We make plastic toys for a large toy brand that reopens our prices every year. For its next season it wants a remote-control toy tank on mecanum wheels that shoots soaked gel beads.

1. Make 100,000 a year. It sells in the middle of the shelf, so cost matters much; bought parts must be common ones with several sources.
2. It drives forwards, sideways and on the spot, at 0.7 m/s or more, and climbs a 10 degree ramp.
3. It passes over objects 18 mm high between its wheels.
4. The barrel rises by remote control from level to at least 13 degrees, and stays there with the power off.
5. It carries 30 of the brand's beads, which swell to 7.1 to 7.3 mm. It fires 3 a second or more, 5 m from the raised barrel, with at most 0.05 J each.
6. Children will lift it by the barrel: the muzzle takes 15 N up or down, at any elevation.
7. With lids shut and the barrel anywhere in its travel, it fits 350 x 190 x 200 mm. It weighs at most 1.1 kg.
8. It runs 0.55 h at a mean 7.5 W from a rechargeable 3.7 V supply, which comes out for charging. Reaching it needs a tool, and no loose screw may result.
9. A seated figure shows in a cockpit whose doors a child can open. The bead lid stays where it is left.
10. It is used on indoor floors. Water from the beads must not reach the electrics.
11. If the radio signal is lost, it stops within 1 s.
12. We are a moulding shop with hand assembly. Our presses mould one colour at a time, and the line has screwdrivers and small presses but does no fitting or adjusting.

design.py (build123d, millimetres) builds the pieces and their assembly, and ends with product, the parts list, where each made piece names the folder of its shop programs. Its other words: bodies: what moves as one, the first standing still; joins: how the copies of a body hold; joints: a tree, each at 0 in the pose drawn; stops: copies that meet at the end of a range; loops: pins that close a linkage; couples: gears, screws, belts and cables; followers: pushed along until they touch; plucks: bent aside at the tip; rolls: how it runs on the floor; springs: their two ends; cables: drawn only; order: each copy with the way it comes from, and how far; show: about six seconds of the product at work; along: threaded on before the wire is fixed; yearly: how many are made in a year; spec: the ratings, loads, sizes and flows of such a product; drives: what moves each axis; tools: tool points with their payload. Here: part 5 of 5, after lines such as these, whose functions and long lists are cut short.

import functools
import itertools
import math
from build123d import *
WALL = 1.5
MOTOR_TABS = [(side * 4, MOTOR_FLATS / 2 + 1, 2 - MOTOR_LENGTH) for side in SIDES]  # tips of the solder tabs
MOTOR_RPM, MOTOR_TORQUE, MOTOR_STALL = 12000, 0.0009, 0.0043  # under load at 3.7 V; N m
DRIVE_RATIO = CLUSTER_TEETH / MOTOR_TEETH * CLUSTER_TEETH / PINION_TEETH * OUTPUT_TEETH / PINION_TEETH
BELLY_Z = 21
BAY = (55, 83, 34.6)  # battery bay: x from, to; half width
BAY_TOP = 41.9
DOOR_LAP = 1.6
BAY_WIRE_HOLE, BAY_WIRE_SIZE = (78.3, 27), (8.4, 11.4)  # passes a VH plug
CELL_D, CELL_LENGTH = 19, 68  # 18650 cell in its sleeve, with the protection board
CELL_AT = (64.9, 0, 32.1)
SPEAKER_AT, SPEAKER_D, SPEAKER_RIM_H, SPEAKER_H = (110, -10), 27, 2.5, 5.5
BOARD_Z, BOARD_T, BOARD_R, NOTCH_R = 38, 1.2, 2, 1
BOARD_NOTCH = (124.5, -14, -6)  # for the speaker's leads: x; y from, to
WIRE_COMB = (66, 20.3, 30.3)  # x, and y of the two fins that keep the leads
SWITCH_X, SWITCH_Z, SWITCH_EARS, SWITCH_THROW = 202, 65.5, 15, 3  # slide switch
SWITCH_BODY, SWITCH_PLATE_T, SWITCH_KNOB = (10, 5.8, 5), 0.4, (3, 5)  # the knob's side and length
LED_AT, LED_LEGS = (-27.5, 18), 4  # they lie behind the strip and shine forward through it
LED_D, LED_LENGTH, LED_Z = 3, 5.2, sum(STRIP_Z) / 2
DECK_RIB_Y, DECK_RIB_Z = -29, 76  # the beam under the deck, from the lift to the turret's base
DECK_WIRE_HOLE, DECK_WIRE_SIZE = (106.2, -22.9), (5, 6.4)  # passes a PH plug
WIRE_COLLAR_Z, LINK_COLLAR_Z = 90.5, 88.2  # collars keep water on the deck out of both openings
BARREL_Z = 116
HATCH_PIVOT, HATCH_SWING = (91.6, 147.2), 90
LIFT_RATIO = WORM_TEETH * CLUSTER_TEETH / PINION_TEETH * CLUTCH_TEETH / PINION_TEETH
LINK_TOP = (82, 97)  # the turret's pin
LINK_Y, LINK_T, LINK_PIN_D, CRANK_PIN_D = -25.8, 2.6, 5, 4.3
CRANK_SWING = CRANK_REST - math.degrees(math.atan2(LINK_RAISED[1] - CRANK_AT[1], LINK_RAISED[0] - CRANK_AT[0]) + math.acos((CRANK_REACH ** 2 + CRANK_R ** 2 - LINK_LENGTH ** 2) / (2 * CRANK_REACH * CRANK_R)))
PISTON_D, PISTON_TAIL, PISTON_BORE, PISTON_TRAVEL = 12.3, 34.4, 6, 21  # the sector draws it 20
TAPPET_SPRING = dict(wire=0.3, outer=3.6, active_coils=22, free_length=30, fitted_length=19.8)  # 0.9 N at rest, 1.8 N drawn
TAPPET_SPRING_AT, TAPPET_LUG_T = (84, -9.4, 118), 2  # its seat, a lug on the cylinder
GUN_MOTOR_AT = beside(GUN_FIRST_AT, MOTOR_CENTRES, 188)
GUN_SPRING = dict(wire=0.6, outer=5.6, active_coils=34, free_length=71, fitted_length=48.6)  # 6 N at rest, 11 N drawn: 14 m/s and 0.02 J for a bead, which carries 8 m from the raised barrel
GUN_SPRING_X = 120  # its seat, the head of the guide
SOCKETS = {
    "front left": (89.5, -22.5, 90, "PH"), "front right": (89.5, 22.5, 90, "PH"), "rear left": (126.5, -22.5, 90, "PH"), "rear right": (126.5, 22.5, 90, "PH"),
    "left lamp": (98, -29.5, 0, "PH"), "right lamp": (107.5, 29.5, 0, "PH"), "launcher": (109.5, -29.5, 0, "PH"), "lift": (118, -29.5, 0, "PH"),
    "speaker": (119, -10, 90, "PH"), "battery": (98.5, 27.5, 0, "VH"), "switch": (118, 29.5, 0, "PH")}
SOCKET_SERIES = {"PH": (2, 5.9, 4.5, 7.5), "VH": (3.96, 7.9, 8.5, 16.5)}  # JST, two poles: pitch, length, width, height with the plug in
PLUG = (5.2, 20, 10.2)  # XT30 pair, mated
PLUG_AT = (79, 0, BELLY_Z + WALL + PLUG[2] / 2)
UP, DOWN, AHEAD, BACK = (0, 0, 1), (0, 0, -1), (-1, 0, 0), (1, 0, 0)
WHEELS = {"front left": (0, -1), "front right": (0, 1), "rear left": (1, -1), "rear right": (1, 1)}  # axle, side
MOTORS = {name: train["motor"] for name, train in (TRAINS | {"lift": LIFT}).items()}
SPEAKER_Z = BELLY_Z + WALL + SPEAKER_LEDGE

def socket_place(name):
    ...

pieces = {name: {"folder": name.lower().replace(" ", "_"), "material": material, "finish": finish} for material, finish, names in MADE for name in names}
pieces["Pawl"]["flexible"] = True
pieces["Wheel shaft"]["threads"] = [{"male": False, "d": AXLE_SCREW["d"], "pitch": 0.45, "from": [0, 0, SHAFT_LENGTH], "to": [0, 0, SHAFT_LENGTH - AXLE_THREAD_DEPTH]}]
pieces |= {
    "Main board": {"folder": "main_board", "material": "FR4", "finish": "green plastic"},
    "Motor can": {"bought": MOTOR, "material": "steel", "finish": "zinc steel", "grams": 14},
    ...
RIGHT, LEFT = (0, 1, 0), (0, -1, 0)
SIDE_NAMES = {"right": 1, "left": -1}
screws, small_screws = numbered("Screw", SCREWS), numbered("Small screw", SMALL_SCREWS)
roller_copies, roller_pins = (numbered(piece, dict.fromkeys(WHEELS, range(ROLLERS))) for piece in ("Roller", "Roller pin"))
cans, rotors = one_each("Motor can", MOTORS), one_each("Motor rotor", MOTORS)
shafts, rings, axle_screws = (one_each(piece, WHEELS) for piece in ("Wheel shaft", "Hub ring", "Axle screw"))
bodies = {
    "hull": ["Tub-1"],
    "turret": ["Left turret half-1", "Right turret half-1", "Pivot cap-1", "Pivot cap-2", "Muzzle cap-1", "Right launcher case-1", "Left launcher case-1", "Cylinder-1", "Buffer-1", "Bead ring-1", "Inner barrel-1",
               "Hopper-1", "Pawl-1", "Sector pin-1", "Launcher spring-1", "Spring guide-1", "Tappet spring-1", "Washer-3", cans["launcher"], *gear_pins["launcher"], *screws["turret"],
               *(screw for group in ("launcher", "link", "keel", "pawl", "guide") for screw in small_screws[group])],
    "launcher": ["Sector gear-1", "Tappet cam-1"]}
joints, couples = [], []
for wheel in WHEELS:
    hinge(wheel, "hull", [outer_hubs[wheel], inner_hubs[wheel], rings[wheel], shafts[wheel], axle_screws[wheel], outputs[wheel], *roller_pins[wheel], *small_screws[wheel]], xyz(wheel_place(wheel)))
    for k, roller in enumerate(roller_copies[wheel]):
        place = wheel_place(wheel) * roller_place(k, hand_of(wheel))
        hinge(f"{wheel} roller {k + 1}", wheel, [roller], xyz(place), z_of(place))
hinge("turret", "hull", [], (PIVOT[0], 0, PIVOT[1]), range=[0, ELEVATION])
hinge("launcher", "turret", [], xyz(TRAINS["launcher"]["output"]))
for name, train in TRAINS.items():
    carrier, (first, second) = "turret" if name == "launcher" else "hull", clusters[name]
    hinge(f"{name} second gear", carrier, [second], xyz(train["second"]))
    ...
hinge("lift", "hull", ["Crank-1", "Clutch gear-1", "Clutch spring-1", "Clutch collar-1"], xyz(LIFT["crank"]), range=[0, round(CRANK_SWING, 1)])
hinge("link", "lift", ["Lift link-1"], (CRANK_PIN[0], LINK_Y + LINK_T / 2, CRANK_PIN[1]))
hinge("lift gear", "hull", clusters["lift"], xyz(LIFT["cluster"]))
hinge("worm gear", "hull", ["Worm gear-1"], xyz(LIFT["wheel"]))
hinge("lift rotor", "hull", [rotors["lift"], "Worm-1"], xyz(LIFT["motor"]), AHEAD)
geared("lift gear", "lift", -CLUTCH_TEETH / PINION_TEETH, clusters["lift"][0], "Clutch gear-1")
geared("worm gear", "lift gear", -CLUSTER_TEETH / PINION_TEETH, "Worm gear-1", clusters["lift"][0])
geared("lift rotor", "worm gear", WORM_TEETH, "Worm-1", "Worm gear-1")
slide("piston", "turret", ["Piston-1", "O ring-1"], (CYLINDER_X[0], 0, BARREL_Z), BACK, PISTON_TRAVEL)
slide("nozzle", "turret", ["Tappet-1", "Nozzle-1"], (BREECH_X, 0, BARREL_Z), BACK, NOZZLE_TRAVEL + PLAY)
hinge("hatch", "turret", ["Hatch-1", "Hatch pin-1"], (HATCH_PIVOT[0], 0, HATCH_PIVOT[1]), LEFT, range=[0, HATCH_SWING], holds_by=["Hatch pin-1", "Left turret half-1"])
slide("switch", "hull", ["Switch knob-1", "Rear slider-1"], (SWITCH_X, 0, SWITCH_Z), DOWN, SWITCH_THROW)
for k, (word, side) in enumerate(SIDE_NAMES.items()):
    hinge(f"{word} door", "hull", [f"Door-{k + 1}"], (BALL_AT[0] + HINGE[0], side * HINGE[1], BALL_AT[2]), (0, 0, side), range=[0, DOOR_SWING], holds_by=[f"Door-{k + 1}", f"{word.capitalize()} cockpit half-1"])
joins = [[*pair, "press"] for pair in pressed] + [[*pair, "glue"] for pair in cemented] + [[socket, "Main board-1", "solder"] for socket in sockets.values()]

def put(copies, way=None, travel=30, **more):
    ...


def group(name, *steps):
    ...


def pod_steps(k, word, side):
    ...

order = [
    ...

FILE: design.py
    group("upper hull", put("Rear hull-1"), put("@nose", AHEAD, 30), put(screws["lugs"], DOWN, 45), put("@turret", UP, 45), put(screws["base"], DOWN, 55),
          put("@lift", path=[[0, 6, 0], [0, 0, -50]]), put(screws["lift"], DOWN, 50), put("@cockpit", UP, 60), put(screws["seat"], DOWN, 70), put(["Deck lamp-1", "Deck lamp-2", "Deck vent-1", "Deck vent-2"], UP, 8),
          *(step for k, (word, side) in enumerate(SIDE_NAMES.items(), 1) for step in pod_steps(k, word, side))),
    group("switch", put("Switch carrier-1"), put(["Switch body-1", "Switch knob-1"], BACK, 15), put(small_screws["switch"], BACK, 15), put("Rear slider-1", BACK, 15)),
    group("battery door", put("Battery door-1"), put("Retaining washer-1", UP, 10)),
    put("Tub-1"), put("Door nut-1", UP),
    put(["@front gearbox", "@rear gearbox"], UP, 65), put(screws["gearboxes"], UP, 60),
    put(["Axle cover-1", "Axle cover-2"], UP, 50),
    put("Speaker-1", UP), put(["Washer-1", "Washer-2"], UP), put(small_screws["speaker"], UP),
    put("@board", UP), put(small_screws["board"], UP),
    put("@switch", UP, 40), put(small_screws["carrier"], UP, 40),
    put("@upper hull", UP, 70), put(screws["hull"], DOWN, 70),
    *(step for wheel, (_, side) in WHEELS.items() for step in (put(f"@{wheel} wheel", (0, side, 0), 40), put(axle_screws[wheel], (0, side, 0), 30))),
    put("Battery-1", DOWN), put("Battery plug-1", DOWN),
    put("@battery door", path=[[4, 0, -2], [0, 0, -20]], turn={"at": [BAY[0] - DOOR_LAP, 0, BELLY_Z + WALL], "axis": list(RIGHT), "angle": 20}), put("Door screw-1", DOWN, 15)]

# ---- Leads

LEAD_D, SUPPLY_D = 1, 1.4  # 26 and 22 AWG


def lead_pair(start, stations, end, d=LEAD_D):
    """A red and a black lead side by side. An end is (body, point between the two terminals, direction, vector to the red one); a station (body, point, direction)."""
    way, spread = [], Vector(start[3])
    for body, point, direction, *terminal in (start, *stations, end):
        aside = Vector(direction).cross(Vector(UP))
        aside = Vector(terminal[0]) if terminal else (aside if aside.length > 0.1 else spread).normalized() * 0.6 * d
        spread = aside if aside.dot(spread) >= 0 else -aside
        way.append((body, Vector(point), list(Vector(direction).normalized()), spread))
    return [{"d": d, "finish": f"{colour} rubber", "through": [[body, list(point + spread * side), direction] for body, point, direction, spread in way]} for colour, side in (("red", 1), ("black", -1))]


def plugged(name):
    pitch, _, _, height = SOCKET_SERIES[SOCKETS[name][3]]
    top = Plane(socket_place(name)).offset(height)
    return ("hull", top.origin, DOWN, top.x_dir * pitch / 2)


def motor_tabs(name, body="hull", direction=None):
    motor, (apart, *tip) = Plane(MOTORS[name]), MOTOR_TABS[0]
    return (body, motor.from_local_coords((0, *tip)), direction or motor.y_dir, motor.x_dir * apart)


def over(name, direction):
    """The top of the bow in which a lead comes down into its socket."""
    return ("hull", plugged(name)[1] + Vector(0, 0, 4.5) - Vector(direction).normalized() * 4.5, direction)


comb_x, comb_z = WIRE_COMB[0], BAY_TOP + WALL + 3
gun_x, gun_z = GUN_MOTOR_AT
plug_end = Vector(0, PLUG[1] / 2, 0)

# Supply: the cell's 3.7 V comes through the XT30 plug (15 A) and the VH plug J1 (10 A), the 4 A resettable fuse F1 and the main transistor Q3 (10 milliohm, 20 A) to the motor rail:
# 3.2 A with everything running, 6.2 A with every motor stalled. The slide switch on J2 carries only Q3's gate current, and with it cuts everything.
# Logic: 3.3 V, 60 mA, from U1 for the controller U2 and the radio U3. The controller stops all motors 0.5 s after the signal is lost, or when the cell falls to 3.0 V.
# Front motors: the two bridges of U4 (1 A each, limited to 0.75 A by a shunt), J3 and J4. Rear motors: U5, J5 and J6. Lift motor: U6, J7. Speaker: the other bridge of U6, J8, its pulses limited to 0.5 W.
# Launcher motor (0.65 A on average, 2.1 A jammed): its own 0.75 A resettable fuse F2, transistor Q1 with diode D1, J9; its leads pass beside the pivot and hang in a drip loop beside the board.
# Lamps: transistor Q2 and a resistor each, J10 and J11. There is no brake, encoder or sensor.
# The four leads of the upper hull have service loops: they are plugged in while it is held 70 above the tub.
cables = [
    *lead_pair(("hull", Vector(CELL_AT) + Vector(CELL_D / 2, -29, 0), (1, 0.5, -0.2), (0, 0, 0.9)), [("hull", (PLUG_AT[0], -20, 28.5), (0, 1, -0.4))], ("hull", Vector(PLUG_AT) - plug_end, RIGHT, (0, 0, 2.5)), SUPPLY_D),
    *lead_pair(("hull", Vector(PLUG_AT) + plug_end, RIGHT, (0, 0, 2.5)), [("hull", (*BAY_WIRE_HOLE, BAY_TOP - 3), UP, (0, -1.2, 0)), ("hull", (*BAY_WIRE_HOLE, BAY_TOP + 6), UP, (0, -1.2, 0)),
                                                                         ("hull", (89, BAY_WIRE_HOLE[1], 65), BACK)], plugged("battery"), SUPPLY_D),
    *lead_pair(("hull", (SWITCH_X - SWITCH_BODY[2] - 2.5, 0, SWITCH_Z - 1.5), AHEAD, (0, 0, 1.5)), [("hull", (175, 10, 62), (-1, 0.7, 0)), ("hull", (140, 29.5, 57), AHEAD), over("switch", AHEAD)], plugged("switch")),
    *lead_pair(("hull", (SPEAKER_AT[0] + 9.3, SPEAKER_AT[1], SPEAKER_Z + SPEAKER_RIM_H + 0.4), (1, 0, 0.5), (0, 2.5, 0)), [("hull", (BOARD_NOTCH[0] + 3, SPEAKER_AT[1], BOARD_Z), UP), over("speaker", AHEAD)], plugged("speaker")),
    *lead_pair(motor_tabs("lift"), [("hull", (137, -9, 58), BACK), ("hull", (160, -12, 59), BACK), ("hull", (170, -22, 62), LEFT), ("hull", (160, -31, 63), AHEAD), ("hull", (135, -30, 57), AHEAD), over("lift", AHEAD)], plugged("lift")),
    *lead_pair(motor_tabs("launcher", "turret", (0, -1, -0.3)),
               [("turret", (gun_x + 0.5, -18, gun_z + 7.3), LEFT, (4.2, 0, 0)), ("turret", (gun_x + 16, -22.5, gun_z + 7), BACK), ("turret", (94, -22.5, gun_z + 8), BACK),
                ("hull", (*DECK_WIRE_HOLE, WIRE_COLLAR_Z + 2), DOWN), ("hull", (*DECK_WIRE_HOLE, DECK_RIB_Z), DOWN), ("hull", (114, -35, 66), (0.7, -0.7, -0.7)), ("hull", (124, -43, 45), DOWN),
                ("hull", (111, -44, 28), AHEAD), ("hull", (100, -43, 43), UP), over("launcher", (0.5, 1, 0))], plugged("launcher"))]
for word, side in SIDE_NAMES.items():
    cables += lead_pair(motor_tabs(f"front {word}"), [("hull", (45, side * 13, 51), (1, side, 0)), ("hull", (comb_x, side * 23, comb_z), BACK), over(f"front {word}", BACK)], plugged(f"front {word}"))
    cables += lead_pair(motor_tabs(f"rear {word}"), [("hull", (137, side * 13, 52), (-1, side * 1.3, 0))], plugged(f"rear {word}"))
    loop = [("hull", (x, side * y, z), BACK) for x, y, z in ((-4, 6, 57), (18, 37, 56), (40, 15, 58), (comb_x, 27, comb_z), (SOCKETS[f"{word} lamp"][0] - 14, 37, 52))]
    cables += lead_pair(("hull", (LED_AT[0] + LED_LEGS, side * LED_AT[1], LED_Z), BACK, (0, 1.25, 0)), loop, plugged(f"{word} lamp"))

GEAR_YIELD, WORM_YIELD = 0.73, 0.35
BRIDGE_STALL, BRIDGE_SPEED = 0.75 / 2.1, 0.85  # what an H-bridge, with its current limit and its resistance, leaves of a motor's stall torque and speed


def rating(ratio, efficiency, stall=BRIDGE_STALL, speed=BRIDGE_SPEED):
    return {"rated": round(MOTOR_TORQUE * ratio * efficiency, 3), "peak": round(MOTOR_STALL * stall * ratio * efficiency, 3), "speed": round(6 * MOTOR_RPM * speed / ratio)}


WHEEL_DRIVE = rating(DRIVE_RATIO, GEAR_YIELD)
LIFT_DRIVE = rating(LIFT_RATIO, WORM_YIELD)
LAUNCHER_DRIVE = rating(DRIVE_RATIO, GEAR_YIELD, 1, 0.8)  # no bridge; the end of each draw takes 0.08 N m, and slows it to 3.5 shots a second

product = {
    "name": "Interstellar tank",
    "yearly": 100000,
    "pieces": pieces, "bodies": bodies, "joins": joins, "joints": joints, "couples": couples,
    "loops": [{"between": ["link", "turret"], "at": [LINK_TOP[0], LINK_Y + LINK_T / 2, LINK_TOP[1]], "axis": list(RIGHT)}],
    "followers": [{"joint": "piston", "between": ["Piston-1", "Sector gear-1"], "toward": -1}, {"joint": "nozzle", "between": ["Tappet-1", "Tappet cam-1"], "toward": -1}],
    "plucks": [["Pawl-1", "Sector gear-1"]],
    "stops": [{"joint": "hatch", "at": 0, "between": ["Hatch-1", "Left turret half-1"]}, {"joint": "hatch", "at": HATCH_SWING, "between": ["Hatch-1", "Left turret half-1"]},
              {"joint": "switch", "at": 0, "between": ["Rear slider-1", "Rear hull-1"]}, {"joint": "switch", "at": SWITCH_THROW, "between": ["Rear slider-1", "Tub-1"]},
              {"joint": "nozzle", "at": 0, "between": ["Nozzle-1", "Bead ring-1"]},
              {"joint": "piston", "at": 0, "between": ["Piston-1", "Buffer-1"]}, {"joint": "piston", "at": PISTON_TRAVEL, "between": ["Piston-1", "Left launcher case-1"]}],
    "springs": [{"copy": "Tappet spring-1", "from": ["turret", list(TAPPET_SPRING_AT)], "to": ["nozzle", [TAPPET_SPRING_AT[0] - TAPPET_SPRING["fitted_length"], *TAPPET_SPRING_AT[1:]]]},
                {"copy": "Launcher spring-1", "from": ["turret", [GUN_SPRING_X, 0, BARREL_Z]], "to": ["piston", [GUN_SPRING_X - GUN_SPRING["fitted_length"], 0, BARREL_Z]]}],
    "rolls": {"along": list(AHEAD), "wheels": [[wheel, *roller_copies[wheel]] for wheel in WHEELS]},  # it also runs sideways and spins on the spot
    "drives": [{"joint": name, "by": [cans[name], rotors[name]], **{"lift": LIFT_DRIVE, "launcher": LAUNCHER_DRIVE}.get(name, WHEEL_DRIVE)} for name in MOTORS],
    "tools": [{"on": "Muzzle cap-1", "at": [-84, 0, BARREL_Z], "payload_kg": 0.006}],
    "cables": cables, "order": order,
    "show": [{"light": True, "move": {"switch": SWITCH_THROW, "hatch": HATCH_SWING, "left door": 70}, "seconds": 0.7}, {"move": {"hatch": 0, "left door": 0}, "seconds": 0.6},
             {"move": {"roll": 200}, "seconds": 1.5}, {"move": {"lift": round(CRANK_SWING, 1)}, "seconds": 1}, {"move": {"launcher": 720}, "seconds": 1.2, "steady": True}, {"move": {"lift": 0, "roll": 0}, "seconds": 1.5}],
    "spec": {"grams": 820, "size": [310, 170, 180], "volts": 3.7, "watts": 7.5, "run_hours": 0.55,
             "loads": [{"on": "Muzzle cap-1", "newtons": 15, "way": list(way), "at": [-80, 0, BARREL_Z]} for way in (UP, DOWN)]}}
